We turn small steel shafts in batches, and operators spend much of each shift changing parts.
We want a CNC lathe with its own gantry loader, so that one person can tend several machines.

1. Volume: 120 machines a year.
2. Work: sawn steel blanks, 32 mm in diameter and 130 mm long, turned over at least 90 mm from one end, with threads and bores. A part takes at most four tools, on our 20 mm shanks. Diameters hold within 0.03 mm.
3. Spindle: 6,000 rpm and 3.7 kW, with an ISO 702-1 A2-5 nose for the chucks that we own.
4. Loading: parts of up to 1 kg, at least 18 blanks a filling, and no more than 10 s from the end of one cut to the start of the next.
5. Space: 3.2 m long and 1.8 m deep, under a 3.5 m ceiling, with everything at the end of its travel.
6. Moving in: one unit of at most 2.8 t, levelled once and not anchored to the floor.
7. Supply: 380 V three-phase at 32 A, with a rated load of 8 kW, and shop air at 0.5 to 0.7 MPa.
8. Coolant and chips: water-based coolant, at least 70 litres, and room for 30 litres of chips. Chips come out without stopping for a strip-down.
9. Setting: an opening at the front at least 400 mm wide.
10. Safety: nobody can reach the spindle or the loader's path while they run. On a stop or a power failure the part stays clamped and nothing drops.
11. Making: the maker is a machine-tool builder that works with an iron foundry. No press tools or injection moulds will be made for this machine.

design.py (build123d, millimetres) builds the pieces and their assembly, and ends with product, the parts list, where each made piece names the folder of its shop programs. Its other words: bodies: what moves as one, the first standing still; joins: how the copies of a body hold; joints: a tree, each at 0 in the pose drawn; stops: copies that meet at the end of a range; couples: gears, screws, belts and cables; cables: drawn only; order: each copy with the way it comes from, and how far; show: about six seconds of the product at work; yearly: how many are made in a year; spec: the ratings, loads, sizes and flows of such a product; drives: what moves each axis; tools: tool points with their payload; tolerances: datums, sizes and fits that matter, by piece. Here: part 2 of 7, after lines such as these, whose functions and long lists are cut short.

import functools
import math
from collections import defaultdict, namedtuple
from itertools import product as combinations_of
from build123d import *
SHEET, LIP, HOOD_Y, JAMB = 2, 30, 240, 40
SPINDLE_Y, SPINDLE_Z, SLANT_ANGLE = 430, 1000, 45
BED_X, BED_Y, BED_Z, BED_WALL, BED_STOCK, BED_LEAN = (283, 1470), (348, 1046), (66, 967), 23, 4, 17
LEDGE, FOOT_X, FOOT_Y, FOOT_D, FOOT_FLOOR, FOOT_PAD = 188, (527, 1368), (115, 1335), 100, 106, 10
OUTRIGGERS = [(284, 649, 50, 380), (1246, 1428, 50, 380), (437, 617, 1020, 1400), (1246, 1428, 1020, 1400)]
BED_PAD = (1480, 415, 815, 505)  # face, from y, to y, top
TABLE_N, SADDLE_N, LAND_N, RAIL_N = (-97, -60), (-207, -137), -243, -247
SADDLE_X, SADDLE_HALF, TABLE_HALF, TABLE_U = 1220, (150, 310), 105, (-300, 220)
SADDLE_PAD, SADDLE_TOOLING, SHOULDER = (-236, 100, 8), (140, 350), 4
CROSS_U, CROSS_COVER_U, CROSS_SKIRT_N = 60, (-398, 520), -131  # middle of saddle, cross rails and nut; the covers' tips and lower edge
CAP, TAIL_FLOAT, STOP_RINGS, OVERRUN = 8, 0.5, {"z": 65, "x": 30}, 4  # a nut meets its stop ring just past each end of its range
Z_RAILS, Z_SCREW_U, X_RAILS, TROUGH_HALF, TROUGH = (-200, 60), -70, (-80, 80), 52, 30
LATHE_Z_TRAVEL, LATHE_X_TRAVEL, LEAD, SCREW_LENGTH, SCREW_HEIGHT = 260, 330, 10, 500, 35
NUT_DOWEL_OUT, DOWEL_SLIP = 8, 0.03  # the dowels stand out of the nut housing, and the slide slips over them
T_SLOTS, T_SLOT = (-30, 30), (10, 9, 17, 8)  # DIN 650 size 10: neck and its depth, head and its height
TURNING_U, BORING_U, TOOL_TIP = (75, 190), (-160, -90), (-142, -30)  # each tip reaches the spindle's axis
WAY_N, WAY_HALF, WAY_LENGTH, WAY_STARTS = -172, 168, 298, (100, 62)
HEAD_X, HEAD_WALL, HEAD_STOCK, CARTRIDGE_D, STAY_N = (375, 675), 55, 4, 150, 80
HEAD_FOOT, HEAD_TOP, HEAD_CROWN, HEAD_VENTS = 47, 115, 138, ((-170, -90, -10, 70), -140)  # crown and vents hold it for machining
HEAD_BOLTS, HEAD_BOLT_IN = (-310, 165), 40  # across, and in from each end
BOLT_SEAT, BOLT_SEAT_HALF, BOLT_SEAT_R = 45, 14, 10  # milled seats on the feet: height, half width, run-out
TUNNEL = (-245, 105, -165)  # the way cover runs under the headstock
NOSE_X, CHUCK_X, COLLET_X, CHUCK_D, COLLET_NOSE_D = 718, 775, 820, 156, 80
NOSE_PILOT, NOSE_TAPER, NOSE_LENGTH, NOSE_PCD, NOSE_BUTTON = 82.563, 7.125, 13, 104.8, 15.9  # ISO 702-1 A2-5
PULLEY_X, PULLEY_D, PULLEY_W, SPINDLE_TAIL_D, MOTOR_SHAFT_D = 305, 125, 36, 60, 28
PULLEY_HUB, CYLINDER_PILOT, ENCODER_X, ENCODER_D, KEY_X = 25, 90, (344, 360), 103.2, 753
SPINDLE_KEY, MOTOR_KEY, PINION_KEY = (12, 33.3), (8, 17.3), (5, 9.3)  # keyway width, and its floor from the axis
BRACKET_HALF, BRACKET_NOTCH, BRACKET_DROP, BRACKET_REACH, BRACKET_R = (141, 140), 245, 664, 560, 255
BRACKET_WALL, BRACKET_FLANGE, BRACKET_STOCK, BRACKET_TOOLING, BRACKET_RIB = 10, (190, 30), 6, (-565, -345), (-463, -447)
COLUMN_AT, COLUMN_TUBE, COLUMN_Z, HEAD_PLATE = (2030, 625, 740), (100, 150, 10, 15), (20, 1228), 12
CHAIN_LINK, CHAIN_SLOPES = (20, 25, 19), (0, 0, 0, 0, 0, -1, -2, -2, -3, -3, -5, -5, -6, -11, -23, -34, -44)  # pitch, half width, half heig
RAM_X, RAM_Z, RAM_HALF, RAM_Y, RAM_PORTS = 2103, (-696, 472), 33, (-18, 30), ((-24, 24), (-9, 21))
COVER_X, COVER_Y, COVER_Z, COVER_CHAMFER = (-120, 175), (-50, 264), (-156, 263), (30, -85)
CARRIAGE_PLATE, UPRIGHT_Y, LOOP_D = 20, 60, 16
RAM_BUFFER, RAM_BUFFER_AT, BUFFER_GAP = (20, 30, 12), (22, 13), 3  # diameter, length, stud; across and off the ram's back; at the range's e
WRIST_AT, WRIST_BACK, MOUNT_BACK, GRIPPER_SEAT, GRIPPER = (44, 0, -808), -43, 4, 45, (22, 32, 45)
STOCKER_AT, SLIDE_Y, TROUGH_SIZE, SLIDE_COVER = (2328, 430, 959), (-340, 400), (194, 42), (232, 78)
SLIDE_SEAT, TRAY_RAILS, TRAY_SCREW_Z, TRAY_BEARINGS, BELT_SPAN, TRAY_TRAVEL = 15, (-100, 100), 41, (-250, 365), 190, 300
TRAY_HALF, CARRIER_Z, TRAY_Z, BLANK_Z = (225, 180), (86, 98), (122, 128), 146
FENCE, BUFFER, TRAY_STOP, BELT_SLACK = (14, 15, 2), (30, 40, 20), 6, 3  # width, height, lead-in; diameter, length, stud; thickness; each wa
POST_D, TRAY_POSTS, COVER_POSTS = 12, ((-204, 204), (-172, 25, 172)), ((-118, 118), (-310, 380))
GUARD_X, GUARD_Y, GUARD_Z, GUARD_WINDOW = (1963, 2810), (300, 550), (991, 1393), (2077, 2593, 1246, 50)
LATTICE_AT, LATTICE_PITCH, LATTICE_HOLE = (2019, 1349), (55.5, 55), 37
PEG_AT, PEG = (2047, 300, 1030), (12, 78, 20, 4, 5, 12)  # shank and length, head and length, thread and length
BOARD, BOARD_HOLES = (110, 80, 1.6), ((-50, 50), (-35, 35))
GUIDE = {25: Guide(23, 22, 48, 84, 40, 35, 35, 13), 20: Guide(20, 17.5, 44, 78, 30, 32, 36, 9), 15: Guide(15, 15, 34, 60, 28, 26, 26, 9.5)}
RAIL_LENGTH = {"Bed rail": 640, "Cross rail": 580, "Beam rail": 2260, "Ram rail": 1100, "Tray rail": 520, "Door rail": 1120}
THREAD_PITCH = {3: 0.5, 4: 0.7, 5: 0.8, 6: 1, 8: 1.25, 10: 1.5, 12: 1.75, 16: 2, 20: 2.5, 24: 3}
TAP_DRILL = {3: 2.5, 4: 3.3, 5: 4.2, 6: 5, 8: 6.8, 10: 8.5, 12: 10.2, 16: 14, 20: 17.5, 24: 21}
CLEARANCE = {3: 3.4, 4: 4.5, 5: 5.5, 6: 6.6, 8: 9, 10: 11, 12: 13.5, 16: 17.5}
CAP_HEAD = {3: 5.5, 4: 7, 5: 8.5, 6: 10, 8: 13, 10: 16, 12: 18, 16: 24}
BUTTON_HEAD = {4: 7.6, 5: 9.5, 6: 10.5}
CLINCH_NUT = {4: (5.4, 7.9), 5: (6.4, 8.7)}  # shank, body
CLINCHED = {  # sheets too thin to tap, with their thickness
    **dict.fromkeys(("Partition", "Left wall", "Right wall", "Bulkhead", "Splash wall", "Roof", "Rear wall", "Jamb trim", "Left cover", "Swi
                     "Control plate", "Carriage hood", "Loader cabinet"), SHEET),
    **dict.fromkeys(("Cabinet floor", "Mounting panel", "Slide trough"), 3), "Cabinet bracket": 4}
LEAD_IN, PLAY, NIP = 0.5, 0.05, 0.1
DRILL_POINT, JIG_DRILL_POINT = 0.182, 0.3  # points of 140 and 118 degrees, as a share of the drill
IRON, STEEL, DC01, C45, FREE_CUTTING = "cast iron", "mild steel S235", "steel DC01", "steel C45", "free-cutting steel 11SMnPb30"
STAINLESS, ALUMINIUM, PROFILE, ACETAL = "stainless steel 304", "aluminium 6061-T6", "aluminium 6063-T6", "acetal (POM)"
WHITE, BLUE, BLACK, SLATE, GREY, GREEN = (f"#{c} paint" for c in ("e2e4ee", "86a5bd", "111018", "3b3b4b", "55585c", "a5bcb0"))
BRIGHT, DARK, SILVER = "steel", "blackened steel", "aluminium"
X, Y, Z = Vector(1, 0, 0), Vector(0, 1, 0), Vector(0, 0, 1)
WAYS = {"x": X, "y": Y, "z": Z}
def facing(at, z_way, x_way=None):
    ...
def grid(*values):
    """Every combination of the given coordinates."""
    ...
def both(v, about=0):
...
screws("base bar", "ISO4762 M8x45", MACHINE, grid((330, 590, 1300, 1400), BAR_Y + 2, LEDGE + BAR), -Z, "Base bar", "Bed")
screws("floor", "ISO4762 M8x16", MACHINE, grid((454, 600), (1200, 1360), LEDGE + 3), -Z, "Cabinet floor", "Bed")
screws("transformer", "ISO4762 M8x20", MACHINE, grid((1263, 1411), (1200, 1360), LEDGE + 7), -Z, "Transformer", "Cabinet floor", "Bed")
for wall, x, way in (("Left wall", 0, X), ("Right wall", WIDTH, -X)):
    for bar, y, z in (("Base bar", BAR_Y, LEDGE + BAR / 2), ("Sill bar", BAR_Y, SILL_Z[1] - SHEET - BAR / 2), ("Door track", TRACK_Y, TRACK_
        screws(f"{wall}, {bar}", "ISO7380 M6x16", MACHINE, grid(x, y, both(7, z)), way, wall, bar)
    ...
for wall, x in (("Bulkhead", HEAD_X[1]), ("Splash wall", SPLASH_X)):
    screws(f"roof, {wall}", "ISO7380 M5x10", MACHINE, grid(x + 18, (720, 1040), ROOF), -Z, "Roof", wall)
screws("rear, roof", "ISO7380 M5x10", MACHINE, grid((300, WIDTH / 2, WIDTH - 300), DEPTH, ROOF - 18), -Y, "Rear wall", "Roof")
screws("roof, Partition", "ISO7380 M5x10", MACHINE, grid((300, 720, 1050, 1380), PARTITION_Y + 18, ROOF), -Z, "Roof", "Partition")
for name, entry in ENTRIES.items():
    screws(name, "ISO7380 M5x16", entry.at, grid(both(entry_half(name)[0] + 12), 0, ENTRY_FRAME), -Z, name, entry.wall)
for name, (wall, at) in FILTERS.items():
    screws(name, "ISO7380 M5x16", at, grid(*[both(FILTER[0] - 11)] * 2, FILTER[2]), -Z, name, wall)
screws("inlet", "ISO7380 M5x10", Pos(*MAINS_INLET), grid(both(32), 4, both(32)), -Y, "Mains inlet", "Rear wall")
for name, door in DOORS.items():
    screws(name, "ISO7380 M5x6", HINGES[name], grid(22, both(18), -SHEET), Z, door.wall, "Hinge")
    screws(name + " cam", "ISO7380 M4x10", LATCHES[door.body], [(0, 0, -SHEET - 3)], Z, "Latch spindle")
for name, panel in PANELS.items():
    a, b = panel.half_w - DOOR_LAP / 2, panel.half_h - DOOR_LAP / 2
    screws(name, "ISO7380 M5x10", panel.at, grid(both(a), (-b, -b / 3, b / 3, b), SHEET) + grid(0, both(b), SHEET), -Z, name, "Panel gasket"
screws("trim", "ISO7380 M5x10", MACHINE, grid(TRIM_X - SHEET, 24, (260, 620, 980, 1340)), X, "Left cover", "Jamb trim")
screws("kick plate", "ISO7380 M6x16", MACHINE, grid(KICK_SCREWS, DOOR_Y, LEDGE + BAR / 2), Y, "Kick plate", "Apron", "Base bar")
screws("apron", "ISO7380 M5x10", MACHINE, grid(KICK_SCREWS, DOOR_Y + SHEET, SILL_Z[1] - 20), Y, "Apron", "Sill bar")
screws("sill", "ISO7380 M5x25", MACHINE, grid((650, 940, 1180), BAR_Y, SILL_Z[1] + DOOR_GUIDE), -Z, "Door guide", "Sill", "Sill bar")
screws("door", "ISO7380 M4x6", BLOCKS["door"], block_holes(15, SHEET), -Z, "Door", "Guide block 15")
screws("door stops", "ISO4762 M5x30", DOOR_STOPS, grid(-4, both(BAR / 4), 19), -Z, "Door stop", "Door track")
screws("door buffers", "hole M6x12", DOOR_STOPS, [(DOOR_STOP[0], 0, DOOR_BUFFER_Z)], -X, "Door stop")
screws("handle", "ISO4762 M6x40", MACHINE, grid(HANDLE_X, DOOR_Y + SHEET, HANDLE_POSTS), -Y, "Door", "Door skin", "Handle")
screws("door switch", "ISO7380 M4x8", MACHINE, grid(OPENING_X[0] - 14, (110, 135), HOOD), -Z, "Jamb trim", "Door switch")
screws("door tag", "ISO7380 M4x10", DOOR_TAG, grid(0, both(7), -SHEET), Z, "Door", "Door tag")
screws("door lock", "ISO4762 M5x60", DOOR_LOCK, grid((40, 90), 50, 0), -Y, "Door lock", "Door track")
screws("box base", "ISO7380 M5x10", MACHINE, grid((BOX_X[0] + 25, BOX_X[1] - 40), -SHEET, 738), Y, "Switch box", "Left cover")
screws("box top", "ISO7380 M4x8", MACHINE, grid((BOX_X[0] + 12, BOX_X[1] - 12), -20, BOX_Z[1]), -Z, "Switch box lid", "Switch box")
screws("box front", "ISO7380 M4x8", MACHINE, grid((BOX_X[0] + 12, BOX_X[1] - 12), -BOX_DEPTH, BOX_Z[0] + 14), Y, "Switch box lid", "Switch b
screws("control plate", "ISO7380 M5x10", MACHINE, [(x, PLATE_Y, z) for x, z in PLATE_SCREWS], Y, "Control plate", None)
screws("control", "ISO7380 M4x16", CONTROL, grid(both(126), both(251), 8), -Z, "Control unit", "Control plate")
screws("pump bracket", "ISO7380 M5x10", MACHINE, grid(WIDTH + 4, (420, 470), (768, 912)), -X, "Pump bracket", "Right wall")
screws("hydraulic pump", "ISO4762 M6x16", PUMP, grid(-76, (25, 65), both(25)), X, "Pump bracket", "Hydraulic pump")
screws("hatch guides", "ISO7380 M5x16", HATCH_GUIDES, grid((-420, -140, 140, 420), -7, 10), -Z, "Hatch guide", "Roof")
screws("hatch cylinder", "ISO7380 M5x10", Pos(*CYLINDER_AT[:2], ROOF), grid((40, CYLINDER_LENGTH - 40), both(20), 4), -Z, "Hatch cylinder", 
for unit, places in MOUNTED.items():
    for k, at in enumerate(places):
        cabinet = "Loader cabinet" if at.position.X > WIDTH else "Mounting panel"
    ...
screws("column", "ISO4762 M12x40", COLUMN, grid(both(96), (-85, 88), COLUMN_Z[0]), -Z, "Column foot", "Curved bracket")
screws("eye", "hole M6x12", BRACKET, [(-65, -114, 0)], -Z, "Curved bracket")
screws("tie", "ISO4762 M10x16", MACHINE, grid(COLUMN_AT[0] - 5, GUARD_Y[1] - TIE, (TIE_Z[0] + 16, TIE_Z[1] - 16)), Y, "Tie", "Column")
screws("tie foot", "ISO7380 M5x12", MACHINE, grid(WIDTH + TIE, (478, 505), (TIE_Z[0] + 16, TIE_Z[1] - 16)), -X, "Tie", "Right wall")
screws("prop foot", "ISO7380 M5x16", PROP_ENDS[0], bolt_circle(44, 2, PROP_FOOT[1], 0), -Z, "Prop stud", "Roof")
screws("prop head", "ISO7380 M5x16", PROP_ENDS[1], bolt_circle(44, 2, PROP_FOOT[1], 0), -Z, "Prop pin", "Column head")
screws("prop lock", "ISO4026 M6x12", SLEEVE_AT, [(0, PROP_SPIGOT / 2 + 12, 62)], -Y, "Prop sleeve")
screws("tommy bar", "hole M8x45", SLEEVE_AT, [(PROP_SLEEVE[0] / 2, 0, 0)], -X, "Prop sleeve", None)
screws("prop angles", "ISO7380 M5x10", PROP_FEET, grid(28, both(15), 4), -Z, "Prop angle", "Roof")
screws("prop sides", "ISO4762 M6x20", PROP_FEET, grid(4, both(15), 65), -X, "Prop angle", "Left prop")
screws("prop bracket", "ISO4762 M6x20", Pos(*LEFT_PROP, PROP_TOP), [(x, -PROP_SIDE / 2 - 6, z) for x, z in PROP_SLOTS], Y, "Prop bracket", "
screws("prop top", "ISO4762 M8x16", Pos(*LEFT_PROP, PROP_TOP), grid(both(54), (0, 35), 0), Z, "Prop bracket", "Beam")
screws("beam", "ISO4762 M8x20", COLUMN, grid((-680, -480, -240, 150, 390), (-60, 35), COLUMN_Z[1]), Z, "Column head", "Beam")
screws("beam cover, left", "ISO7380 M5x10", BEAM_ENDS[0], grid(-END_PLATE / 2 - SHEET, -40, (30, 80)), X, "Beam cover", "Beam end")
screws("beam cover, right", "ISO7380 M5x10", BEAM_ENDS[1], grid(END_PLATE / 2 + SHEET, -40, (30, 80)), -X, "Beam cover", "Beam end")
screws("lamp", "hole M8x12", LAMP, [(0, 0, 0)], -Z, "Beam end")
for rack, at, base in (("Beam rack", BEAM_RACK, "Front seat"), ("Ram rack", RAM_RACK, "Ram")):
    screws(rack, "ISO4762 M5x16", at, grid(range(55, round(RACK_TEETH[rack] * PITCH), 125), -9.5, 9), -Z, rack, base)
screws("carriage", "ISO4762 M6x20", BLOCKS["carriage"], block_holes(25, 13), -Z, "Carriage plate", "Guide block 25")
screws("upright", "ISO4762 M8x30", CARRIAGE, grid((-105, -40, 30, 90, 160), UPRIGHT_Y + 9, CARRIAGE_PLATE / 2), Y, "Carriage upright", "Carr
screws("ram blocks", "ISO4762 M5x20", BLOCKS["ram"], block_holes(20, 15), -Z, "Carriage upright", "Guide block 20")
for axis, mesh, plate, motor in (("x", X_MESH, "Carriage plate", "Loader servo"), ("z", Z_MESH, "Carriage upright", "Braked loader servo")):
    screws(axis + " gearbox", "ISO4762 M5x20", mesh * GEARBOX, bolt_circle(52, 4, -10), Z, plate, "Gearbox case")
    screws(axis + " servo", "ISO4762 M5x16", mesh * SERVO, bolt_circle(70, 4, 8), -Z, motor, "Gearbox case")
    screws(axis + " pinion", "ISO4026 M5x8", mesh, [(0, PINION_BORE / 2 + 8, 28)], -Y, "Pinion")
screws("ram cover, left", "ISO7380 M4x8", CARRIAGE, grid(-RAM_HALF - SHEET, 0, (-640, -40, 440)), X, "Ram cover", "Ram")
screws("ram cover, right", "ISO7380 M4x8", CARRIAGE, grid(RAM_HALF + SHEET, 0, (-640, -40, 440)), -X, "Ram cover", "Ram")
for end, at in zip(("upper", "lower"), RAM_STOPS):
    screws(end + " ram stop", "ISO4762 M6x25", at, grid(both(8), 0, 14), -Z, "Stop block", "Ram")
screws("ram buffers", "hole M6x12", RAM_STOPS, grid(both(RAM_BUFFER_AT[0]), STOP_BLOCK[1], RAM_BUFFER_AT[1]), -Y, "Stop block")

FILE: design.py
screws("stop bridges", "ISO4762 M6x25", STOP_BRIDGES, grid(both(RAM_BUFFER_AT[0]), 0, -11), Z, "Carriage upright", "Stop bridge")
screws("strikers", "ISO4762 M8x45", STRIKERS, grid(0, both(9), 31), -Z, "Striker", "Carriage plate")
screws("pinion guard", "ISO7380 M4x8", CARRIAGE, grid(-85, UPRIGHT_Y - SHEET, both(48, Z_PINION_AT[1])), Y, "Pinion guard", "Carriage upright")
screws("carriage clamp", "ISO4762 M4x30", LOOP_CLAMPS[0], grid(both(8), 17, 22), -Z, "Conduit clamp", "Carriage upright")
screws("ram clamp", "ISO4762 M4x30", LOOP_CLAMPS[1], grid(both(8), 17, 22), -Z, "Conduit clamp", "Chain anchor", "Ram")
screws("chain anchor", "ISO7380 M4x8", CARRIAGE, grid(RAM_HALF + SHEET, 16, (-180, -120)), -X, "Chain anchor", "Ram")
screws("ram foot", "ISO4762 M6x20", CARRIAGE, grid(*RAM_PORTS, RAM_Z[0] - 5), Z, "Ram foot", "Ram")
for side, y in zip(("front", "rear"), both(42)):
    screws("adaptor, " + side, "ISO4762 M6x25", CARRIAGE, grid(both(20), y, RAM_Z[0]), -Z, "Ram foot", "Wrist adaptor")
screws("rotary table", "ISO4762 M6x40", WRIST, grid(both(18), both(38), WRIST_BACK + 30), -Z, "Rotary cylinder", "Wrist adaptor")
screws("mount", "ISO4762 M5x30", WRIST, grid(both(8), both(14), MOUNT_BACK + 23), -Z, "Gripper mount", "Rotary table")
screws("mount bore", "hole M12x50", WRIST, [(0, 0, (GRIPPER_SEAT + GRIPPER[0]) / math.sqrt(2))], -Z, "Gripper mount", None)
screws("sensor box", "ISO4762 M3x25", CARRIAGE, grid(-22, 69, (-754, -774)), -Y, "Sensor box", "Wrist adaptor")
screws("grippers", "ISO4762 M4x45", GRIPPERS, grid(both(16), both(25), 38), -Z, "Gripper", "Gripper mount")
screws("fingers", "ISO4762 M3x35", list(JAWS.values()), grid(both(4), 27, GRIPPER[2] + 33), -Z, "Finger", "Gripper jaw")
screws("home switch", "hole M12x60", HOME_SWITCH, [(0, 0, 0)], -Z, "Carriage upright", None)
screws("chain arm", "ISO7380 M5x16", CARRIAGE, grid((125, 160), 192, CARRIAGE_PLATE + 3), -Z, "Chain arm", "Carriage plate")
screws("chain", "ISO7380 M5x12", CHAIN_END, grid(20, both(29), -CHAIN_LINK[2] - 3), Z, "Chain arm", "Energy chain")
for side, x, way in (("Left cheek", COVER_X[0], X), ("Right cheek", COVER_X[1], -X)):
    screws(side + ", upright", "ISO7380 M5x10", CARRIAGE, grid(x, UPRIGHT_Y + 10, (-50, 115)), way, side, "Carriage upright")
    screws(side + ", top", "ISO7380 M5x10", CARRIAGE, grid(x, (35, 205), COVER_Z[1] - 17), way, side, "Carriage hood")
    screws(side + ", plate", "ISO7380 M5x10", CARRIAGE, [(x, BEAM_Y, 10)], way, side, "Carriage plate")
screws("arm", "ISO4762 M10x25", STOCKER, grid(-236, both(45, 195), (-125, -45)), -X, "Arm flange", "Column")
screws("slide", "ISO4762 M8x25", STOCKER, grid(both(58), (90, 255), SLIDE_SEAT), -Z, "Slide base", "Slide trough", "Arm shelf")
screws("tray bearings", "ISO4762 M5x50", TRAY_ENDS, grid(-8, both(23), 16), -Z, "Tray bearing block", "Slide base")
screws("tray nut", "ISO4762 M5x20", TRAY_NUT, nut_holes(38, 30), -X, "Tray nut", "Tray nut housing")
screws("tray nut housing", "ISO4762 M5x12", TRAY_NUT, grid((-13, -1), both(21), 27), -Z, "Tray yoke", "Tray nut housing")
screws("yoke", "ISO4762 M4x30", BLOCKS["tray"], block_holes(15, 26), -Z, "Tray yoke", "Guide block 15")
screws("belt plate", "ISO7380 M5x16", STOCKER, grid(both(28), SLIDE_Y[1] + 8, 9), -Y, "Belt plate", "Slide base")
screws("tray servo", "ISO4762 M5x25", TRAY_MOTOR, bolt_circle(70, 4, 8), -Z, "Tray servo", None)
screws("tray stops", "ISO4762 M6x16", TRAY_STOPS, grid(both(8), 28, TRAY_STOP), -Z, "Tray stop", "Slide base")
screws("buffers", "hole M8x20", TRAY_STOPS, [(0, 0, 43)], Y, "Tray stop")
screws("screw pulley", "ISO4026 M4x8", TRAY_BELT, [(0, 13, 9)], -Y, "Screw pulley")
screws("servo pulley", "ISO4026 M4x8", TRAY_BELT, [(BELT_SPAN, 15, 9)], -Y, "Servo pulley")
screws("belt guard, left", "ISO7380 M4x8", STOCKER, grid(-40, SLIDE_Y[1] + 4.5, (-100, -20)), X, "Belt guard", "Belt plate")
screws("belt guard, right", "ISO7380 M4x8", STOCKER, grid(40, SLIDE_Y[1] + 4.5, (-100, -20)), -X, "Belt guard", "Belt plate")
screws("cover posts", "ISO4762 M5x25", STOCKER, grid(*COVER_POSTS, 0), Z, "Slide trough", "Slide base", None)
screws("slide cover", "ISO7380 M5x10", STOCKER, grid(*COVER_POSTS, SLIDE_COVER[1]), -Z, "Slide cover", None)
screws("carrier", "ISO4762 M6x25", STOCKER, grid(both(60), both(55), CARRIER_Z[1]), -Z, "Tray carrier", "Tray yoke")
screws("tray posts", "ISO7380 M5x20", STOCKER, grid(*TRAY_POSTS, CARRIER_Z[0]), Z, "Tray carrier", None)
screws("tray", "ISO7380 M5x16", STOCKER, grid(*TRAY_POSTS, TRAY_Z[1]), -Z, "Tray", None)
screws("nests", "ISO7380 M4x20", NESTS, grid(0, both(125), 14), -Z, "Nest", "Tray")
screws("fences", "ISO7380 M4x20", FENCES, grid(0, both(125), FENCE[1]), -Z, "Fence", "Tray")
screws("guard", "ISO7380 M6x10", MACHINE, grid(LATTICE_AT[0], GUARD_Y[1] - SHEET, [LATTICE_AT[1] - k * LATTICE_PITCH[1] for k in (0, 2, 3, 5)]), Y, "Guard back", "Column")
screws("guard floor", "ISO7380 M5x10", STOCKER, grid(TROUGH_SIZE[0] + 3, (-105, -5, 95), 19), -X, "Guard floor", "Slide trough")
screws("peg", "ISO7380 M5x16", Pos(*PEG_AT), [(0, SHEET + 4, 0)], -Y, "Peg plate", "Guard", None)
screws("cabinet", "ISO4762 M8x16", CABINET, grid(-425, 4, (-200, 0, 200)), -Y, "Cabinet bracket", "Column")
screws("cabinet lid", "ISO7380 M5x10", CABINET, grid((-348, 0, 348), 0, -220), Y, "Cabinet lid", "Loader cabinet")
screws("lid strip", "ISO7380 M5x10", CABINET, grid((-348, 0, 348), -SHEET, 220), Y, "Lid strip", "Cabinet lid", "Loader cabinet")
screws("board", "ISO4762 M3x6", OUTPUT_BOARD, grid(*BOARD_HOLES, BOARD[2]), -Z, "Output board", None)
# Dowels. Pieces that share two are aligned and bolted first, then drilled and reamed as one; a single dowel's holes are reamed in a jig
REAMED_TOGETHER = ("z dowels", "x dowels", "z nut dowels", "x nut dowels", "z flange dowels", "x flange dowels",
                   "headstock dowels", "bracket dowels", "column dowels", "upright dowels")
screws("z dowels", "ISO2338 8x80", Z_FEED, grid(30, both(38.5), 31), -Z, "Thrust housing", "Bed")
screws("x dowels", "ISO2338 8x80", X_FEED, grid(30, both(38.5), 31), -Z, "Thrust housing", "Saddle")
screws("headstock dowels", "ISO2338 10x60", SLANT, grid(sum(HEAD_X) / 2, HEAD_BOLTS, LAND_N + BOLT_SEAT), -Z, "Headstock", "Bed")
screws("bracket dowels", "ISO2338 10x50", BRACKET, grid(BRACKET_FLANGE[1] - BRACKET_REACH, both(166), -646), -X, "Curved bracket", "Bed")
screws("column dowels", "ISO2338 10x35", COLUMN, grid(96, both(45), COLUMN_Z[0]), -Z, "Column foot", "Curved bracket")
screws("upright dowels", "ISO2338 6x30", CARRIAGE, grid((-80, 125), UPRIGHT_Y, CARRIAGE_PLATE / 2), Y, "Carriage upright", "Carriage plate")
screws("adaptor dowel", "ISO2338 5x24", CARRIAGE, [(30, -42, RAM_Z[0])], -Z, "Ram foot", "Wrist adaptor")
screws("mount dowel", "ISO2338 5x50", WRIST, [(0, 24, MOUNT_BACK + 43)], -Z, "Gripper mount", "Rotary table")

# ---- The list of pieces
PIECES, BUILDERS, COPIES, HOLES = {}, {}, {}, defaultdict(list)
ScrewHole = namedtuple("ScrewHole", "at way d depth through tap tap_depth head_d head_depth reamed", defaults=[0, 0, 0, 0, False])


def listed(entry, places, bodies):
    def register(build):
        name = build.__name__[5:].replace("_", " ").capitalize()
        PIECES[name] = entry if "bought" in entry else {"folder": build.__name__[5:], **entry}
        COPIES[name] = [(body, at) for body, some in {"frame": places, **bodies}.items() for at in (some if isinstance(some, list) else [some])]
        BUILDERS[name] = functools.cache(build)
        return BUILDERS[name]
    return register


def made(material, finish, places=None, more=None, **bodies):
    """A piece that the shop makes, with its places on the frame and on the moving bodies."""
    return listed({"material": material, "finish": finish, **(more or {})}, [] if places is None else places, bodies)


def bought(what, grams, finish, places=None, more=None, **bodies):
    return listed({"bought": what, "finish": finish, **({"grams": grams} if grams else {}), **(more or {})}, [] if places is None else places, bodies)


def thread(male, d, pitch, start, end):
    return {"male": male, "d": d, "pitch": pitch, "from": list(start), "to": list(end)}


def threaded(*some):
    return {"threads": [thread(*t) for t in some]}


# ---- Sketches. Seen along x they are drawn in (y, z), along y in (x, z), along z in (x, y).
def outline(points):
    """A closed outline; a third number rounds that corner."""
    with BuildSketch() as sketch:
        Polygon(*[p[:2] for p in points], align=None)
        for p in points:
            if len(p) > 2 and p[2]:
                fillet(sketch.vertices().sort_by_distance((*p[:2], 0))[0], p[2])
    return sketch.sketch


def rect(u0, u1, v0, v1, r=0):
    return outline([(u0, v0, r), (u1, v0, r), (u1, v1, r), (u0, v1, r)])


def square(half_u, half_v, r=0):
    return rect(-half_u, half_u, -half_v, half_v, r)


def discs(d, *centres):
    with BuildSketch() as sketch:
        with Locations(*(centres or [(0, 0)])):
            Circle(d / 2)
    return sketch.sketch


def slots(length, width, angle, *centres):
    with BuildSketch() as sketch:
        with Locations(*centres):
            SlotOverall(length, width, rotation=angle)
    return sketch.sketch


def symmetric(half):
    return half + [(-p[0], *p[1:]) for p in reversed(half)]


def sheet_faces(points, t):
    """Both faces of a folded sheet. The points follow the outside of the first bend; a third number is a bend's inner radius."""
    corners = [Vector(*p[:2]) for p in points]
    runs = [(b - a).normalized() for a, b in zip(corners, corners[1:])]
    side = math.copysign(1, runs[0].cross(runs[1]).Z)
    near, far = [], []
    for p, corner, a, b in zip(points, corners, runs[:1] + runs, runs + runs[-1:]):
        across = corner + Z.cross(a + b) * (side * t / (1 + a.dot(b)))
        r, bend = p[2] if len(p) > 2 else t, side * a.cross(b).Z
        radii = (0, 0) if abs(bend) < 1e-6 else (r + t, r) if bend > 0 else (r, r + t)
        near.append((*p[:2], radii[0]))
        far.append((across.X, across.Y, radii[1]))
    return near, far


# ---- Features
def pad(axis, start, end, *sketches, mode=Mode.ADD):
    plane = {"x": Plane.YZ.offset(start), "y": Plane.XZ.offset(-start), "z": Plane.XY.offset(start)}[axis]
    with BuildSketch(plane) as sketch:
        add(list(sketches))
    extrude(sketch.sketch, end - start, dir=WAYS[axis], mode=mode)


def cut(axis, start, end, *sketches):
    pad(axis, start, end, *sketches, mode=Mode.SUBTRACT)


def spin(axis, points, at=(0, 0, 0), mode=Mode.ADD):
    """Revolves an outline of (radius, place along the axis)."""
    way = WAYS[axis] if isinstance(axis, str) else axis
    out = Plane((0, 0, 0), z_dir=way).x_dir
    with BuildSketch(Plane(at, x_dir=out, z_dir=out.cross(way))) as sketch:
        add(outline(points))
    revolve(sketch.sketch.faces(), Axis(at, way), mode=mode)


def shaft(axis, start, *steps, bore=0, at=(0, 0, 0), mode=Mode.ADD):
    """A stepped round: each step is (diameter, where it ends)."""
    points = [(bore / 2, start)]
    for d, end in steps:
        points += [(d / 2, start), (d / 2, end)]
        start = end
    spin(axis, points + [(bore / 2, start)], at, mode)


def bore(axis, start, *steps, at=(0, 0, 0)):
    shaft(axis, start, *steps, at=at, mode=Mode.SUBTRACT)


def seat(axis, d, mouth, floor, at=(0, 0, 0)):
    """An H7 bore with its lead-in."""
    r = d / 2
    spin(axis, [(0, mouth), (r + LEAD_IN, mouth), (r, mouth + math.copysign(LEAD_IN, floor - mouth)), (r, floor), (0, floor)], at, Mode.SUBTRACT)


def fold(axis, start, end, points, t=SHEET):
    near, far = sheet_faces(points, t)
    pad(axis, start, end, outline(near + far[::-1]))


def pan(axis, face, edges, tips, t=SHEET):
    """A sheet whose outside lies at face, with a flange out to its tip at each of the four edges that has one."""
    way = math.copysign(1, next(tip for tip in tips if tip is not None) - face)
    flat = [e + (0 if tip is None else 2 * t * (-1) ** k) for k, (e, tip) in enumerate(zip(edges, tips))]
    pad(axis, face, face + way * t, rect(*flat))
    u, v = "xyz".replace(axis, "")
    for k, (edge, tip) in enumerate(zip(edges, tips)):
        if tip is not None:
            across, along, span = (u, v, flat[2:]) if k < 2 else (v, u, flat[:2])
            points = [(edge + 4 * t * (-1) ** k, face), (edge, face), (edge, tip)]
            fold(along, *span, [p if across < axis else p[::-1] for p in points], t)


def tube(axis, start, end, w, h, wall, r, middle=0):
    pad(axis, start, end, rect(*both(w / 2), *both(h / 2, middle), r))
    cut(axis, start, end, rect(*both(w / 2 - wall), *both(h / 2 - wall, middle), r - wall))

def hole_for(screw, tapped, head, way, enters, leaves):
    """The hole for a screw that enters and leaves the metal so far under its head."""
    at, thick, pitch = head + way * enters, leaves - enters, THREAD_PITCH[screw.d]
    if screw.standard.startswith("ISO2338"):
        depth = math.ceil(screw.length - enters + 2)
        blind = depth + screw.d / 2 < thick
        together = any(screw is SCREWS[name] for name in REAMED_TOGETHER)
        return ScrewHole(at, way, screw.d, depth if blind else thick, not blind, reamed="together" if together else "in a jig")
    if not tapped:
        return ScrewHole(at, way, CLEARANCE[screw.d], thick, True, 0, 0, CAP_HEAD[screw.d] + 1, max(-enters, 0))
    if screw.into in CLINCHED:
        return ScrewHole(at, way, CLINCH_NUT[screw.d][0], thick, True)
    tap_depth = math.ceil(screw.length - enters + 1.5 * pitch)
    depth = math.ceil(tap_depth + 2 * pitch)
    if depth + DRILL_POINT * screw.d + 0.8 > thick:
        return ScrewHole(at, way, TAP_DRILL[screw.d], thick, True, screw.d, thick)
    return ScrewHole(at, way, TAP_DRILL[screw.d], depth, False, screw.d, tap_depth)


@functools.cache
def hole_shape(d, depth, through, tap, tap_depth, head_d, head_depth):
    with BuildPart() as p:
        if not through:
            mouth = [(tap / 2, -1), (tap / 2, tap_depth), (d / 2, tap_depth)] if tap else [(d / 2, -1)]
            spin("z", [(0, -1), *mouth, (d / 2, depth), (0, depth + (DRILL_POINT if tap else JIG_DRILL_POINT) * d)])
        else:
            shaft("z", -1, *([(head_d, head_depth)] if head_depth else []), (tap or d, depth + 1))
    return p.part


def screw_holes(p, name):
    """Drills, counterbores and taps the piece for all the screws that are listed with it."""
    box, holes = p.part.bounding_box(), {}
    for screw in (s for s in SCREWS.values() if name == s.into or name in s.through):
        for (_, copy), place in combinations_of(COPIES[name], screw.places):
            under_head = Plane(copy.inverse() * place)
            head, way = under_head.origin, -under_head.z_dir
            if any(max(a, b) < lo or min(a, b) > hi for a, b, lo, hi in zip(head, head + way * screw.length, box.min, box.max)):
                continue
            faces = sorted({round((at - head).dot(way), 3) for at, _ in p.part.find_intersection_points(Axis(head, way))})
            for enters, leaves in zip(faces[::2], faces[1::2]):
                if leaves > 0.01 and enters < screw.length - 0.01:
                    hole = hole_for(screw, name == screw.into, head, way, enters, leaves)
                    holes[tuple(round(v, 1) for v in hole.at + way * (leaves - enters) / 2 * bool(hole.tap and hole.through))] = hole
    HOLES[name] = list(holes.values())
    add([facing(h.at, h.way) * hole_shape(*h[2:-1]) for h in HOLES[name]], mode=Mode.SUBTRACT)
    taps = [thread(False, h.tap, THREAD_PITCH[h.tap], h.at, h.at + h.way * h.tap_depth) for h in HOLES[name] if h.tap]
    if taps:
        PIECES[name]["threads"] = PIECES[name].get("threads", []) + taps


# ======== Standard parts
@functools.cache
def make_screw(standard):
    d, length = size_of(standard)
    tip = min(0.12 * d, 0.6)
    if standard.startswith("ISO4762"):
        r = CAP_HEAD[d] / 2
        head, top, key = [(r, 0), (r, 0.9 * d), (r - 0.09 * d, d), (0, d)], d, 0.8 * d
    elif standard.startswith("ISO7380"):
        r = BUTTON_HEAD[d] / 2
        head, top, key = [(r, 0), (r, 0.1 * d), (0.75 * r, 0.4 * d), (0.42 * r, 0.55 * d), (0, 0.55 * d)], 0.55 * d, 0.6 * d
    else:
        head, top, key = [(0, 0)], 0, 0.5 * d
    with BuildPart() as p:
        spin("z", [(0, -length), (d / 2 - tip, -length), (d / 2, tip - length), (d / 2, 0), *head])
        cut("z", top - 0.4 * d, top, hexagon(key))
    return p.part


@functools.cache
def make_dowel(standard):
    d, length = size_of(standard)
    with BuildPart() as p:
        pad("z", 0, length, discs(d))
        chamfer(p.edges().filter_by(GeomType.CIRCLE), d / 10)
    return p.part


def hexagon(across):
    return outline([polar(across / math.sqrt(3), a) for a in range(0, 360, 60)])


def hex_nut(d, across, height):
    with BuildPart() as p:
        pad("z", 0, height, hexagon(across))
        cut("z", 0, height, discs(d))
    return p.part


def ring(inside, outside, width):
    with BuildPart() as p:
        shaft("z", 0, (outside, width), bore=inside)
    return p.part


def rail_section(size, play=0):
    w, h = GUIDE[size].rail_w / 2 + play, GUIDE[size].rail_h
    return outline(symmetric([(w, 0), (w, h - 9), (w - 2, h - 7), (w - 2, h - 5), (w, h - 3), (w, h + play)]))


def guide_rail(name, size):
    with BuildPart() as p:
        pad("x", 0, RAIL_LENGTH[name], rail_section(size))
        screw_holes(p, name)
    return p.part


def guide_block(size):
    g = GUIDE[size]
    with BuildPart() as p:
        pad("x", *both(g.block_l / 2 - 10), rect(*both(g.block_w / 2), 5, g.height))
        pad("x", *both(g.block_l / 2), rect(*both(g.block_w / 2 - 1), 5, g.height - 1))  # ball returns and wipers
        cut("x", *both(g.block_l / 2), rail_section(size, PLAY))
        screw_holes(p, f"Guide block {size}")
    return p.part


GUIDE_25, GUIDE_20, GUIDE_15 = (f"linear guide HG{size}, rail and ball blocks" for size in (25, 20, 15))


@bought(GUIDE_25, 2050, BRIGHT, RAILS["Bed rail"])
def make_bed_rail():
    return guide_rail("Bed rail", 25)


@bought(GUIDE_25, 1860, BRIGHT, saddle=RAILS["Cross rail"])
def make_cross_rail():
    return guide_rail("Cross rail", 25)


@bought(GUIDE_25, 7060, BRIGHT, RAILS["Beam rail"])
def make_beam_rail():
    return guide_rail("Beam rail", 25)


@bought(GUIDE_20, 2480, BRIGHT, ram=RAILS["Ram rail"])
def make_ram_rail():
    return guide_rail("Ram rail", 20)


@bought(GUIDE_15, 670, BRIGHT, RAILS["Tray rail"])
def make_tray_rail():
    return guide_rail("Tray rail", 15)


@bought(GUIDE_15, 1620, BRIGHT, RAILS["Door rail"])
def make_door_rail():
    return guide_rail("Door rail", 15)


@bought(GUIDE_25, 510, BRIGHT, saddle=BLOCKS["saddle"], table=BLOCKS["table"], carriage=BLOCKS["carriage"])
def make_guide_block_25():
    return guide_block(25)


@bought(GUIDE_20, 300, BRIGHT, carriage=BLOCKS["ram"])
def make_guide_block_20():
    return guide_block(20)


@bought(GUIDE_15, 180, BRIGHT, tray=BLOCKS["tray"], door=BLOCKS["door"])
def make_guide_block_15():
    return guide_block(15)


Motor = namedtuple("Motor", "side flange pilot pilot_h shaft_d shaft_l rotor_d rotor_l relief")
SERVO_400, SERVO_1000 = Motor(60, 8, 50, 3, 14, 30, 30, 70, 12), Motor(130, 12, 110, 4, 22, 55, 64, 110, 24)
SPINDLE_3700 = Motor(176, 16, 110, 4, MOTOR_SHAFT_D, 59, 95, 220, 20)


def motor_case(m, length):
    """Flange, stator, encoder cap, and the sockets for power and encoder."""
    half, inner = m.side / 2, m.side / 2 - m.relief
    pad("z", 0, m.flange, square(half, half, 3))
    pad("z", -m.pilot_h, 0, discs(m.pilot - 0.04))
    pad("z", m.flange, length - 25, outline(symmetric([(inner, -half), (inner, -inner, 3), (half, -inner), (half, inner), (inner, inner, 3), (inner, half)])))
    pad("z", length - 25, length, discs(m.side * 0.85))
    pad("y", inner, half + 14, discs(16, (0, length - 42), (0, length - 13)))
    bore("z", -m.pilot_h, (m.shaft_d + 2 * PLAY, 20 - PLAY), (m.rotor_d + 1, m.rotor_l + PLAY), (m.shaft_d + 2 * PLAY, m.rotor_l + 16))


def motor_rotor(m):
    shaft("z", -m.shaft_l, (m.shaft_d, 20), (m.rotor_d, m.rotor_l), (m.shaft_d, m.rotor_l + 15))


# ======== Bed
def drafted(x0, x1, y0, y1, start, end, mode=Mode.ADD):
    with BuildSketch(Plane.XY.offset(start)) as sketch:
        add(rect(x0, x1, y0, y1, 12))
    extrude(sketch.sketch, abs(end - start), dir=Z if end > start else -Z, taper=1.5, mode=mode)


@functools.cache
def bed_body():
    """The bed's pattern, with stock on the slant; the bracket's pad runs on as the print of the core that forms its face."""
    (x0, x1), (y0, y1), (z0, z1) = BED_X, BED_Y, BED_Z
    face, floor, lean = LAND_N + BED_STOCK, RAIL_N - TROUGH + BED_STOCK, BED_LEAN
    slant = [on_slant(u, n) for u, n in ((-340, face), (-175, face), (-130, floor), (-10, floor), (35, face))]
    crest = (slant[-1][0] + z1 - slant[-1][1], z1)
    pad_x, pad_y0, pad_y1, pad_top = BED_PAD
    with BuildPart() as p:
        pad("x", x0, x1, outline([(y0, z0), *slant, crest, (y1 - lean, z1, 8), (y1, z0)]))
        pad("y", y0, y1, outline([(x0, z0), (x1, z0), (x1 - lean, z1), (x0 + lean, z1)]), mode=Mode.INTERSECT)
        drafted(x1 - 40, pad_x + 60, pad_y0, pad_y1, z0, pad_top)
        for a, b, c, d in OUTRIGGERS:
            drafted(a, b, c, d, z0, LEDGE)
            drafted(a + 32, b - 32, c + 36, d - 36, LEDGE, FOOT_FLOOR, Mode.SUBTRACT)
        for x, y in grid(FOOT_X, FOOT_Y):
            drafted(*both(58, x), *both(55, y), z0, z0 - FOOT_PAD)
    return p.part


@functools.cache
def bed_cells():
    """Three cored cells between two cross ribs, open to the floor."""
    (x0, x1), (y0, y1), (z0, z1), w = BED_X, BED_Y, BED_Z, BED_WALL
    under, under_land = RAIL_N - TROUGH - w, LAND_N - 37
    roof = [(*on_slant(*at), 30) for at in ((-360, under_land), (-200, under_land), (-150, under), (215, under))]
    section = outline([(y0 + w, z0), *roof, (y1 - w - 17, roof[-1][1], 30), (y1 - w, z0)])
    cell = (x1 - x0 - 16 - 4 * w) / 3
    with BuildPart() as p:
        for k in range(3):
            start = x0 + 8 + w + k * (cell + w)
            pad("x", start, start + cell, section)
        fillet([e for f in p.faces().filter_by(Axis.X) for e in f.edges() if e.center().Z > z0 + 1], 12)
    return p.part


BED_SEATS = [(-350, 210, LAND_N), (Z_RAILS[0] - GUIDE[25].rail_w / 2, 92, RAIL_N), (*both(TROUGH_HALF, Z_SCREW_U), RAIL_N - TROUGH)]  # from u, to u, n


@made(IRON, BLACK, MACHINE)
def make_bed():
    with BuildPart() as p:
        add(bed_body())
        add(bed_cells(), mode=Mode.SUBTRACT)
        for u0, u1, n in BED_SEATS:
            cut("x", *BED_X, outline([on_slant(u0, n), on_slant(u1, n), on_slant(u1, -200), on_slant(u0, -200)]))
        cut("x", BED_PAD[0], BED_PAD[0] + 70, rect(*BED_Y, 0, BED_Z[1]))
        screw_holes(p, "Bed")
    return p.part


@bought("levelling foot 100, M24 x 150", 1300, DARK, spread(MACHINE, grid(FOOT_X, FOOT_Y, 0)), threaded((True, 24, 3, (0, 0, 40), (0, 0, 150))))
def make_levelling_foot():
    with BuildPart() as p:
        spin("z", [(0, 0), (FOOT_D / 2, 0, 3), (FOOT_D / 2, 14, 6), (20, 24), (12, 28), (12, 150), (0, 150)])
        cut("z", 28, 39, *[rect(*both(3, x), -12, 12) for x in both(12.5)])  # flats for a 19 spanner
    return p.part


@bought("ISO4035 M24", 0, DARK, spread(MACHINE, grid(FOOT_X, FOOT_Y, BED_Z[0] - FOOT_PAD - 12)))
def make_foot_nut():
    return hex_nut(24, 36, 12)


# ======== Lathe slides: both feed drives share their pieces
def on_feeds(at=Location(), turning=False):
    return dict(z_screw=Z_FEED * at, x_screw=X_FEED * at) if turning else dict(places=Z_FEED * at, saddle=X_FEED * at)


def at_caps(feed):
    return [feed * at for at in FEED_CAPS]


FEED_SCREW, THRUST_PAIR = "ball screw 25 x 10, C3, with flanged nut", "ball screw support bearing 20 x 47 x 28, paired 60 degree"
FEED_SERVO = "AC servo motor 130, 1 kW, 220 V, 4.8 N m, absolute encoder"
BRAKED_FEED_SERVO = FEED_SERVO + ", 24 V brake"


@bought(FEED_SCREW, 2100, BRIGHT, more=threaded((True, 20, 1, (28, 0, 0), (44, 0, 0))), **on_feeds(turning=True))
def make_ball_screw():
    with BuildPart() as p:
        shaft("x", -SCREW_LENGTH - 15, (20, -SCREW_LENGTH), (25, 0), (20, 44), (16, 100))
    return p.part


def flanged_nut(name, screw_d, body_d, flange_d, flats, start, face, end):
    with BuildPart() as p:
        shaft("x", start, (body_d - 0.04, face), (flange_d, end), bore=screw_d + 2 * PLAY)
        pad("x", start, end, square(flange_d, flats / 2), mode=Mode.INTERSECT)
        screw_holes(p, name)
    return p.part


@bought(FEED_SCREW, 600, BRIGHT, saddle=Z_NUT, table=X_NUT)
def make_ball_nut():
    return flanged_nut("Ball nut", 25, 40, 62, 48, -48, 25, NUT_FACE)


@made(C45, DARK, saddle=Z_NUT, table=X_NUT)
def make_nut_housing():
    with BuildPart() as p:
        pad("x", -25, 25, rect(-34, 34, -26, SCREW_HEIGHT))
        seat("x", 40, 25, -25)
        screw_holes(p, "Nut housing")
    return p.part

@made(IRON, GREY, **on_feeds())
def make_thrust_housing():
    with BuildPart() as p:
        pad("x", NIP, 140, rect(-48, 48, -SCREW_HEIGHT, 31))  # the bearings stand proud, so that the cap clamps them
        cut("z", -28, 31, rect(36, 160, -29, 29, 11))  # room for the lock nut and the coupling
        seat("x", 47, NIP, 28)
        cut("x", 28, 48, discs(36))
        screw_holes(p, "Thrust housing")
    return p.part


@made(STAINLESS, "stainless steel", **on_feeds())
def make_coupling_cover():
    with BuildPart() as p:
        pad("z", 31, 31 + SHEET, rect(22, 139.5, -48, 48, 2))
        screw_holes(p, "Coupling cover")
    return p.part


@made(STEEL, DARK, at_caps(Z_FEED), saddle=at_caps(X_FEED))
def make_bearing_cap():
    with BuildPart() as p:
        pad("x", -CAP, 0, square(30, 30, 6))
        cut("x", -CAP, 0, discs(39))
        screw_holes(p, "Bearing cap")
    return p.part


def stop_ring(length):
    with BuildPart() as p:  # its spigot is pressed into the cap, and its nose meets the nut inside the flange's screws
        shaft("x", -CAP - length, (40, 8 - CAP - length), (50, -CAP), (39, -2), bore=27)
    return p.part


@bought("polyurethane stop ring 27 x 50 x 65, 90 Shore A", 110, "#b9822f plastic", at_caps(Z_FEED), {"material": "rubber"})
def make_bed_stop_ring():
    return stop_ring(STOP_RINGS["z"])


@bought("polyurethane stop ring 27 x 50 x 30, 90 Shore A", 50, "#b9822f plastic", more={"material": "rubber"}, saddle=at_caps(X_FEED))
def make_cross_stop_ring():
    return stop_ring(STOP_RINGS["x"])


@made(STEEL, DARK, **on_feeds())
def make_motor_flange():
    with BuildPart() as p:
        pad("x", 140, 160, square(65, 65, 6))
        seat("x", SERVO_1000.pilot, 160, 155)
        cut("x", 140, 155, discs(56))
        screw_holes(p, "Motor flange")
    return p.part


@made(IRON, GREY, **on_feeds(Pos(-SCREW_LENGTH, 0, 0)))
def make_tail_block():
    with BuildPart() as p:
        pad("x", -24, TAIL_FLOAT, rect(-48, 48, -SCREW_HEIGHT, 31))
        seat("x", 47, TAIL_FLOAT, -14 - TAIL_FLOAT)  # the outer ring slides here as the screw warms, 0.12 for 20 K
        cut("x", -19, -14 - TAIL_FLOAT, discs(38))
        screw_holes(p, "Tail block")
    return p.part


@bought(THRUST_PAIR, 170, BRIGHT, **on_feeds(facing((0, 0, 0), X)))
def make_thrust_outer_rings():
    return ring(31.1, 47, 28)


@bought(THRUST_PAIR, 90, BRIGHT, **on_feeds(facing((0, 0, 0), X), turning=True))
def make_thrust_inner_rings():
    return ring(20, 31, 28)


@bought("BEARING 6204", 0, BRIGHT, **on_feeds(facing((-SCREW_LENGTH, 0, 0), -X)))
def make_tail_outer_ring():
    return ring(28.7, 47, 14)


@bought("BEARING 6204", 0, BRIGHT, **on_feeds(facing((-SCREW_LENGTH, 0, 0), -X), turning=True))
def make_tail_inner_ring():
    return ring(20, 28.6, 14)


@bought("precision lock nut M20 x 1", 50, DARK, more=threaded((False, 20, 1, (0, 0, 0), (0, 0, 14))), **on_feeds(facing((28, 0, 0), X), turning=True))
def make_lock_nut():
    return ring(20, 30, 14)


@bought("disc coupling 50 x 55, clamp hubs 16 and 22", 280, SILVER, **on_feeds(turning=True))
def make_coupling():
    with BuildPart() as p:
        shaft("x", 75, (50, 98), (42, 107), (50, 130))
        bore("x", 75, (16, 102), (22, 130))
    return p.part


@bought(FEED_SERVO, 4800, "black paint", Z_MOTOR)
def make_feed_servo():
    with BuildPart() as p:
        motor_case(SERVO_1000, 165)
        screw_holes(p, "Feed servo")
    return p.part


@bought(BRAKED_FEED_SERVO, 6400, "black paint", saddle=X_MOTOR)
def make_braked_feed_servo():
    with BuildPart() as p:
        motor_case(SERVO_1000, 210)
        screw_holes(p, "Braked feed servo")
    return p.part


@bought(FEED_SERVO, 1900, BRIGHT, z_screw=Z_MOTOR)
def make_feed_rotor():
    with BuildPart() as p:
        motor_rotor(SERVO_1000)
    return p.part


@bought(BRAKED_FEED_SERVO, 1900, BRIGHT, x_screw=X_MOTOR)
def make_braked_feed_rotor():
    return make_feed_rotor()


def saddle_side(stock):
    """Seen along the bed: the blocks sit on a raised pad; the rest of the underside and both ends stay as cast."""
    end, (under, top), (u0, u1, rise) = SADDLE_HALF[1], SADDLE_N, SADDLE_PAD
    low, high = under - SHOULDER - stock, top + SHOULDER + stock
    shoulder = [(u0 - rise - SHOULDER, under + rise), (u0 + stock, low), (BLOCK_SHOULDER + stock, low), (BLOCK_SHOULDER + 4 * stock, under - stock)]
    ends = symmetric([(end, under + rise), (end - (high - under - rise) / 35, high)])
    return outline([*shoulder, (u1 - stock, under - stock), (u1 + rise, under + rise), *[(CROSS_U + u, n) for u, n in ends]])


def slip_holes(name, dowels, under, top):
    """Once reamed with its nut housing, a slide's dowel holes are opened from below to a slip fit with a lead-in."""
    d = dowels.d + DOWEL_SLIP
    for place in dowels.places:
        x, u, _ = (SADDLE.inverse() * place).position
        seat("z", d, under, top, (x, u, 0))
        HOLES[name].append(ScrewHole(Vector(x, u, under), Z, d, top - under, True, reamed="opened"))


# The lower blocks and the left rail are set against shoulders, which square the cross slide to the bed
BLOCK_SHOULDER, RAIL_SHOULDERS = Z_RAILS[0] - GUIDE[25].block_w / 2, (X_RAILS[0] - GUIDE[25].rail_w / 2, X_RAILS[1] + GUIDE[25].rail_w / 2 + 1)


@made(IRON, GREY, saddle=SADDLE)
def make_saddle():
    under, top = SADDLE_N
    with BuildPart() as p:
        pad("x", *both(SADDLE_HALF[0]), saddle_side(0))
        cut("y", *both(SADDLE_HALF[1], CROSS_U), rect(*RAIL_SHOULDERS, top, top + SHOULDER), rect(*both(TROUGH_HALF), top - TROUGH, top))
        screw_holes(p, "Saddle")
        slip_holes("Saddle", SCREWS["z nut dowels"], under, top - TROUGH)
    return p.part


@made(IRON, BRIGHT, table=SADDLE)
def make_gang_table():
    neck, neck_h, head, head_h = T_SLOT
    top = TABLE_N[1]
    with BuildPart() as p:
        pad("z", *TABLE_N, rect(*both(TABLE_HALF), *TABLE_U))
        for x in T_SLOTS:
            cut("y", *TABLE_U, rect(*both(neck / 2, x), top - neck_h, top), rect(*both(head / 2, x), top - neck_h - head_h, top - neck_h))
        screw_holes(p, "Gang table")
        slip_holes("Gang table", SCREWS["x nut dowels"], *TABLE_N)
    return p.part


def cross_cover_section(top):
    return symmetric([(TABLE_HALF + SHEET, CROSS_SKIRT_N), (TABLE_HALF + SHEET, top)])


@made(STAINLESS, "stainless steel", table=SADDLE)
def make_upper_cross_cover():
    with BuildPart() as p:  # runs out over the motor; its skirts go on along both sides of the table
        fold("y", TABLE_U[0] - 5, CROSS_COVER_U[1], cross_cover_section(TABLE_N[1]))
        cut("y", TABLE_U[0] - 5, TABLE_U[1] + 0.5, rect(*both(TABLE_HALF + SHEET), TABLE_N[1] - 5, TABLE_N[1]))
        screw_holes(p, "Upper cross cover")
    return p.part


@made(STAINLESS, "stainless steel", table=SADDLE)
def make_lower_cross_cover():
    root, under = TABLE_U[0], TABLE_N[0] - 1
    with BuildPart() as p:  # lies under the T-slots' mouths, so that their chips run off over it
        fold("y", CROSS_COVER_U[0], root - 6, cross_cover_section(under + SHEET))
        fold("x", *both(TABLE_HALF - 14), [(root - 12, under), (root, under), (root, under + 20)])
        screw_holes(p, "Lower cross cover")
    return p.part


@bought("T-slot nut DIN 508 M8 x 10", 14, DARK, table=[at * Pos(x, 0, TABLE_N[1] - T_SLOT[1]) for at in TURNING + BORING for x in T_SLOTS])
def make_slot_nut():
    with BuildPart() as p:
        pad("y", -7.5, 7.5, outline(symmetric([(7.5, -6), (7.5, 0), (4.85, 0), (4.85, 6)])))
        screw_holes(p, "Slot nut")
    return p.part


def holder_body():
    base = TABLE_N[1]
    pad("y", -25, 25, outline([(-95, base), (45, base), (45, base + 24), (-45, base + 24, 8.5), (-45, 24), (-95, 24)]))


@made(C45, DARK, table=TURNING)
def make_turning_holder():
    with BuildPart() as p:
        holder_body()
        cut("x", -95, -45, rect(-25, -5, -20, 2))  # for a 20 x 20 shank
        screw_holes(p, "Turning holder")
    return p.part


@made(C45, DARK, table=BORING)
def make_boring_holder():
    with BuildPart() as p:
        holder_body()
        seat("x", 20, -95, -45)
        screw_holes(p, "Boring holder")
    return p.part


@bought("turning tool 20 x 20 with insert", 300, DARK, table=TURNING)
def make_turning_tool():
    with BuildPart() as p:
        pad("z", -20, 0, outline([(-45, -25), (-45, -5), (-130, -5), TOOL_TIP, (-122, -25)]))
    return p.part


@bought("boring bar, 20 shank", 180, BRIGHT, table=BORING)
def make_boring_bar():
    with BuildPart() as p:
        shaft("x", TOOL_TIP[0], (12, -100), (19.96, -45))
        cut("x", -100, -45, rect(-10, 10, 9, 10))  # clamping flat
    return p.part


def way_cover_section(drop):
    half, hem = WAY_HALF - drop, LAND_N + 3 - WAY_N
    return [(-half, hem), (-half, -drop, 4 - drop), (half, -drop, 4 - drop), (half, hem)]


@made(STAINLESS, "stainless steel", saddle=WAY_COVERS)
def make_way_cover_root():
    with BuildPart() as p:
        fold("x", 6, WAY_STARTS[0] + 20, way_cover_section(SHEET))
        fold("y", *both(WAY_HALF - 14), [(12, -2 * SHEET), (0, -2 * SHEET), (0, 30)])
        screw_holes(p, "Way cover root")
    return p.part


@made(STAINLESS, "stainless steel", saddle=[at * Pos(start, 0, 0) for at, start in zip(WAY_COVERS, WAY_STARTS)])
def make_way_cover():
    with BuildPart() as p:
        fold("x", 0, WAY_LENGTH, way_cover_section(0))  # spot welded over its root
    return p.part


# ======== Headstock and spindle
def headstock_section(bottom):
    foot = LAND_N + HEAD_FOOT
    lean = (foot - bottom) / 30
    return outline([(-334 - lean, bottom), (188 + lean, bottom), (188, foot, 5), (138, foot, 8), (112, HEAD_TOP, 25), (-112, HEAD_TOP, 25), (-118, -40, 30),
                    (-270, -128, 25), (-282, foot, 8), (-334, foot, 5)])


def headstock_crown():
    drafted(*both(70, sum(HEAD_X) / 2), -84, 84, HEAD_TOP, HEAD_CROWN)


def headstock_casting(stock):
    (x0, x1), (u0, u1, top) = HEAD_X, TUNNEL
    pad("x", x0 - stock, x1 + stock, headstock_section(LAND_N - stock))
    headstock_crown()
    cut("x", x0 - stock, x1 + stock, rect(u0, u1, LAND_N - 30, top, 6))
    for face in HEAD_X:
        cut("x", face - 8, face + 8, discs(26, *grid(*HEAD_VENTS)))
    with BuildPart(mode=Mode.PRIVATE) as room:
        pad("x", HEAD_X[0] + HEAD_WALL, HEAD_X[1] - HEAD_WALL, outline([(-240, top - 13), (98, top - 13), (86, 88, 20), (-86, 88, 20), (-92, -62, 30)]))
        fillet([e for f in room.faces().filter_by(Axis.X) for e in f.edges() if e.center().Z > top], 6)
    add(room.part, mode=Mode.SUBTRACT)


def bolt_seat(u):
    out, floor = math.copysign(1, u), LAND_N + BOLT_SEAT
    return rect(*sorted((u - out * (BOLT_SEAT_HALF + BOLT_SEAT_R), u + out * 50)), floor, floor + 3 * BOLT_SEAT_R, BOLT_SEAT_R)


@made(IRON, GREY, SLANT)
def make_headstock():
    with BuildPart() as p:
        headstock_casting(0)
        seat("x", CARTRIDGE_D, HEAD_X[1], HEAD_X[1] - HEAD_WALL)
        cut("x", HEAD_X[0], HEAD_X[0] + HEAD_WALL, discs(CARTRIDGE_D + 1))
        for end in HEAD_X:
            cut("x", *both(HEAD_BOLT_IN + BOLT_SEAT_HALF, end), *[bolt_seat(u) for u in HEAD_BOLTS])
        screw_holes(p, "Headstock")
    return p.part


CARTRIDGE = "lathe spindle cartridge 150, A2-5, 6000 rpm, P4 bearings 7014"
SPINDLE_BEARINGS = (375, 397, 616, 638, 660)


@bought(CARTRIDGE, 19000, BRIGHT, SLANT)
def make_spindle_housing():
    with BuildPart() as p:
        shaft("x", 360, (CARTRIDGE_D - 0.04, HEAD_X[1]), (196, 697))
        bore("x", 360, (71, 375), (110, 417), (100, 616), (110, 680), (91, 697))
        screw_holes(p, "Spindle housing")
    return p.part


@bought(CARTRIDGE, 600, BRIGHT, [SLANT * facing((x, 0, 0), X) for x in SPINDLE_BEARINGS])
def make_spindle_bearing():
    return ring(70 + 2 * PLAY, 110, 20)


def nose_radius(depth):
    return NOSE_PILOT / 2 - depth * math.tan(math.radians(NOSE_TAPER))

@bought(CARTRIDGE, 9500, BRIGHT, more=threaded((True, SPINDLE_TAIL_D, 2, (285, 0, 0), (PULLEY_X, 0, 0))), spindle=SLANT)
def make_spindle():
    with BuildPart() as p:
        shaft("x", 285, (SPINDLE_TAIL_D, PULLEY_X), (SPINDLE_TAIL_D - 0.02, PULLEY_X + PULLEY_W), (70, 417 + PLAY), (80, 616 - PLAY), (70, 680 + PLAY),
              (90, 698), (133, NOSE_X), bore=44)
        spin("x", [(22, NOSE_X), (nose_radius(0), NOSE_X), (nose_radius(NOSE_LENGTH), NOSE_X + NOSE_LENGTH), (22, NOSE_X + NOSE_LENGTH)])
        pad("x", NOSE_X, NOSE_X + 5, discs(NOSE_BUTTON, polar(NOSE_PCD / 2, 30)))  # drive button
        with Locations(Rot(-SLANT_ANGLE, 0, 0) * Pos(PULLEY_X + PULLEY_W / 2, 0, 30)):
            Box(30, SPINDLE_KEY[0] - 0.04, 6)
        screw_holes(p, "Spindle")
    return p.part


SPINDLE_ENCODER = "magnetic ring encoder for spindles, bore 70, 5 V, 1024 lines and an index"


@bought(SPINDLE_ENCODER, 400, BRIGHT, spindle=SLANT * facing((ENCODER_X[0], 0, 0), X))
def make_encoder_ring():
    return ring(70, ENCODER_D, 12)


@bought(SPINDLE_ENCODER, 40, "black plastic", SLANT)
def make_encoder_head():
    with BuildPart() as p:  # gives the control the spindle's own angle, for threading
        pad("x", *ENCODER_X, rect(ENCODER_D / 2 + 0.2, 72, -19, 19, 2))
        screw_holes(p, "Encoder head")
    return p.part


@bought("precision lock nut M60 x 2", 300, DARK, more=threaded((False, SPINDLE_TAIL_D, 2, (0, 0, 0), (0, 0, 18))), spindle=SLANT * facing((PULLEY_X, 0, 0), -X))
def make_spindle_nut():
    with BuildPart() as p:
        add(ring(SPINDLE_TAIL_D, 80, 18))
        cut("z", 12, 18, discs(5, *[polar(35, a) for a in range(0, 360, 90)]))  # for a pin spanner
    return p.part


KEY_TIP, KEY_DOG = 23.2, (5.5, 4)  # the collet's key: its tip from the axis; its dog and that one's length


@bought("pull-back collet chuck A2-5, 6000 rpm", 7500, "#45484a paint", spindle=SLANT,
        more=threaded((False, 8, 1.25, (KEY_X, 0, CHUCK_D / 2), (KEY_X, 0, 25))))
def make_chuck():
    r, nose, deep = CHUCK_D / 2, COLLET_NOSE_D / 2, NOSE_LENGTH + 1
    with BuildPart() as p:
        spin("x", [(nose_radius(0), NOSE_X), (r, NOSE_X), (r, CHUCK_X - 5), (r - 5, CHUCK_X), (nose, CHUCK_X), (nose, COLLET_X - 2), (nose - 2, COLLET_X),
                   (31, COLLET_X), (25, COLLET_X - 25), (25, NOSE_X + deep), (nose_radius(deep), NOSE_X + deep)])
        cut("x", NOSE_X, NOSE_X + 6.5, discs(NOSE_BUTTON + 0.4, polar(NOSE_PCD / 2, 30)))
        cut("z", 0, r, discs(8, (KEY_X, 0)))
        screw_holes(p, "Chuck")
    return p.part
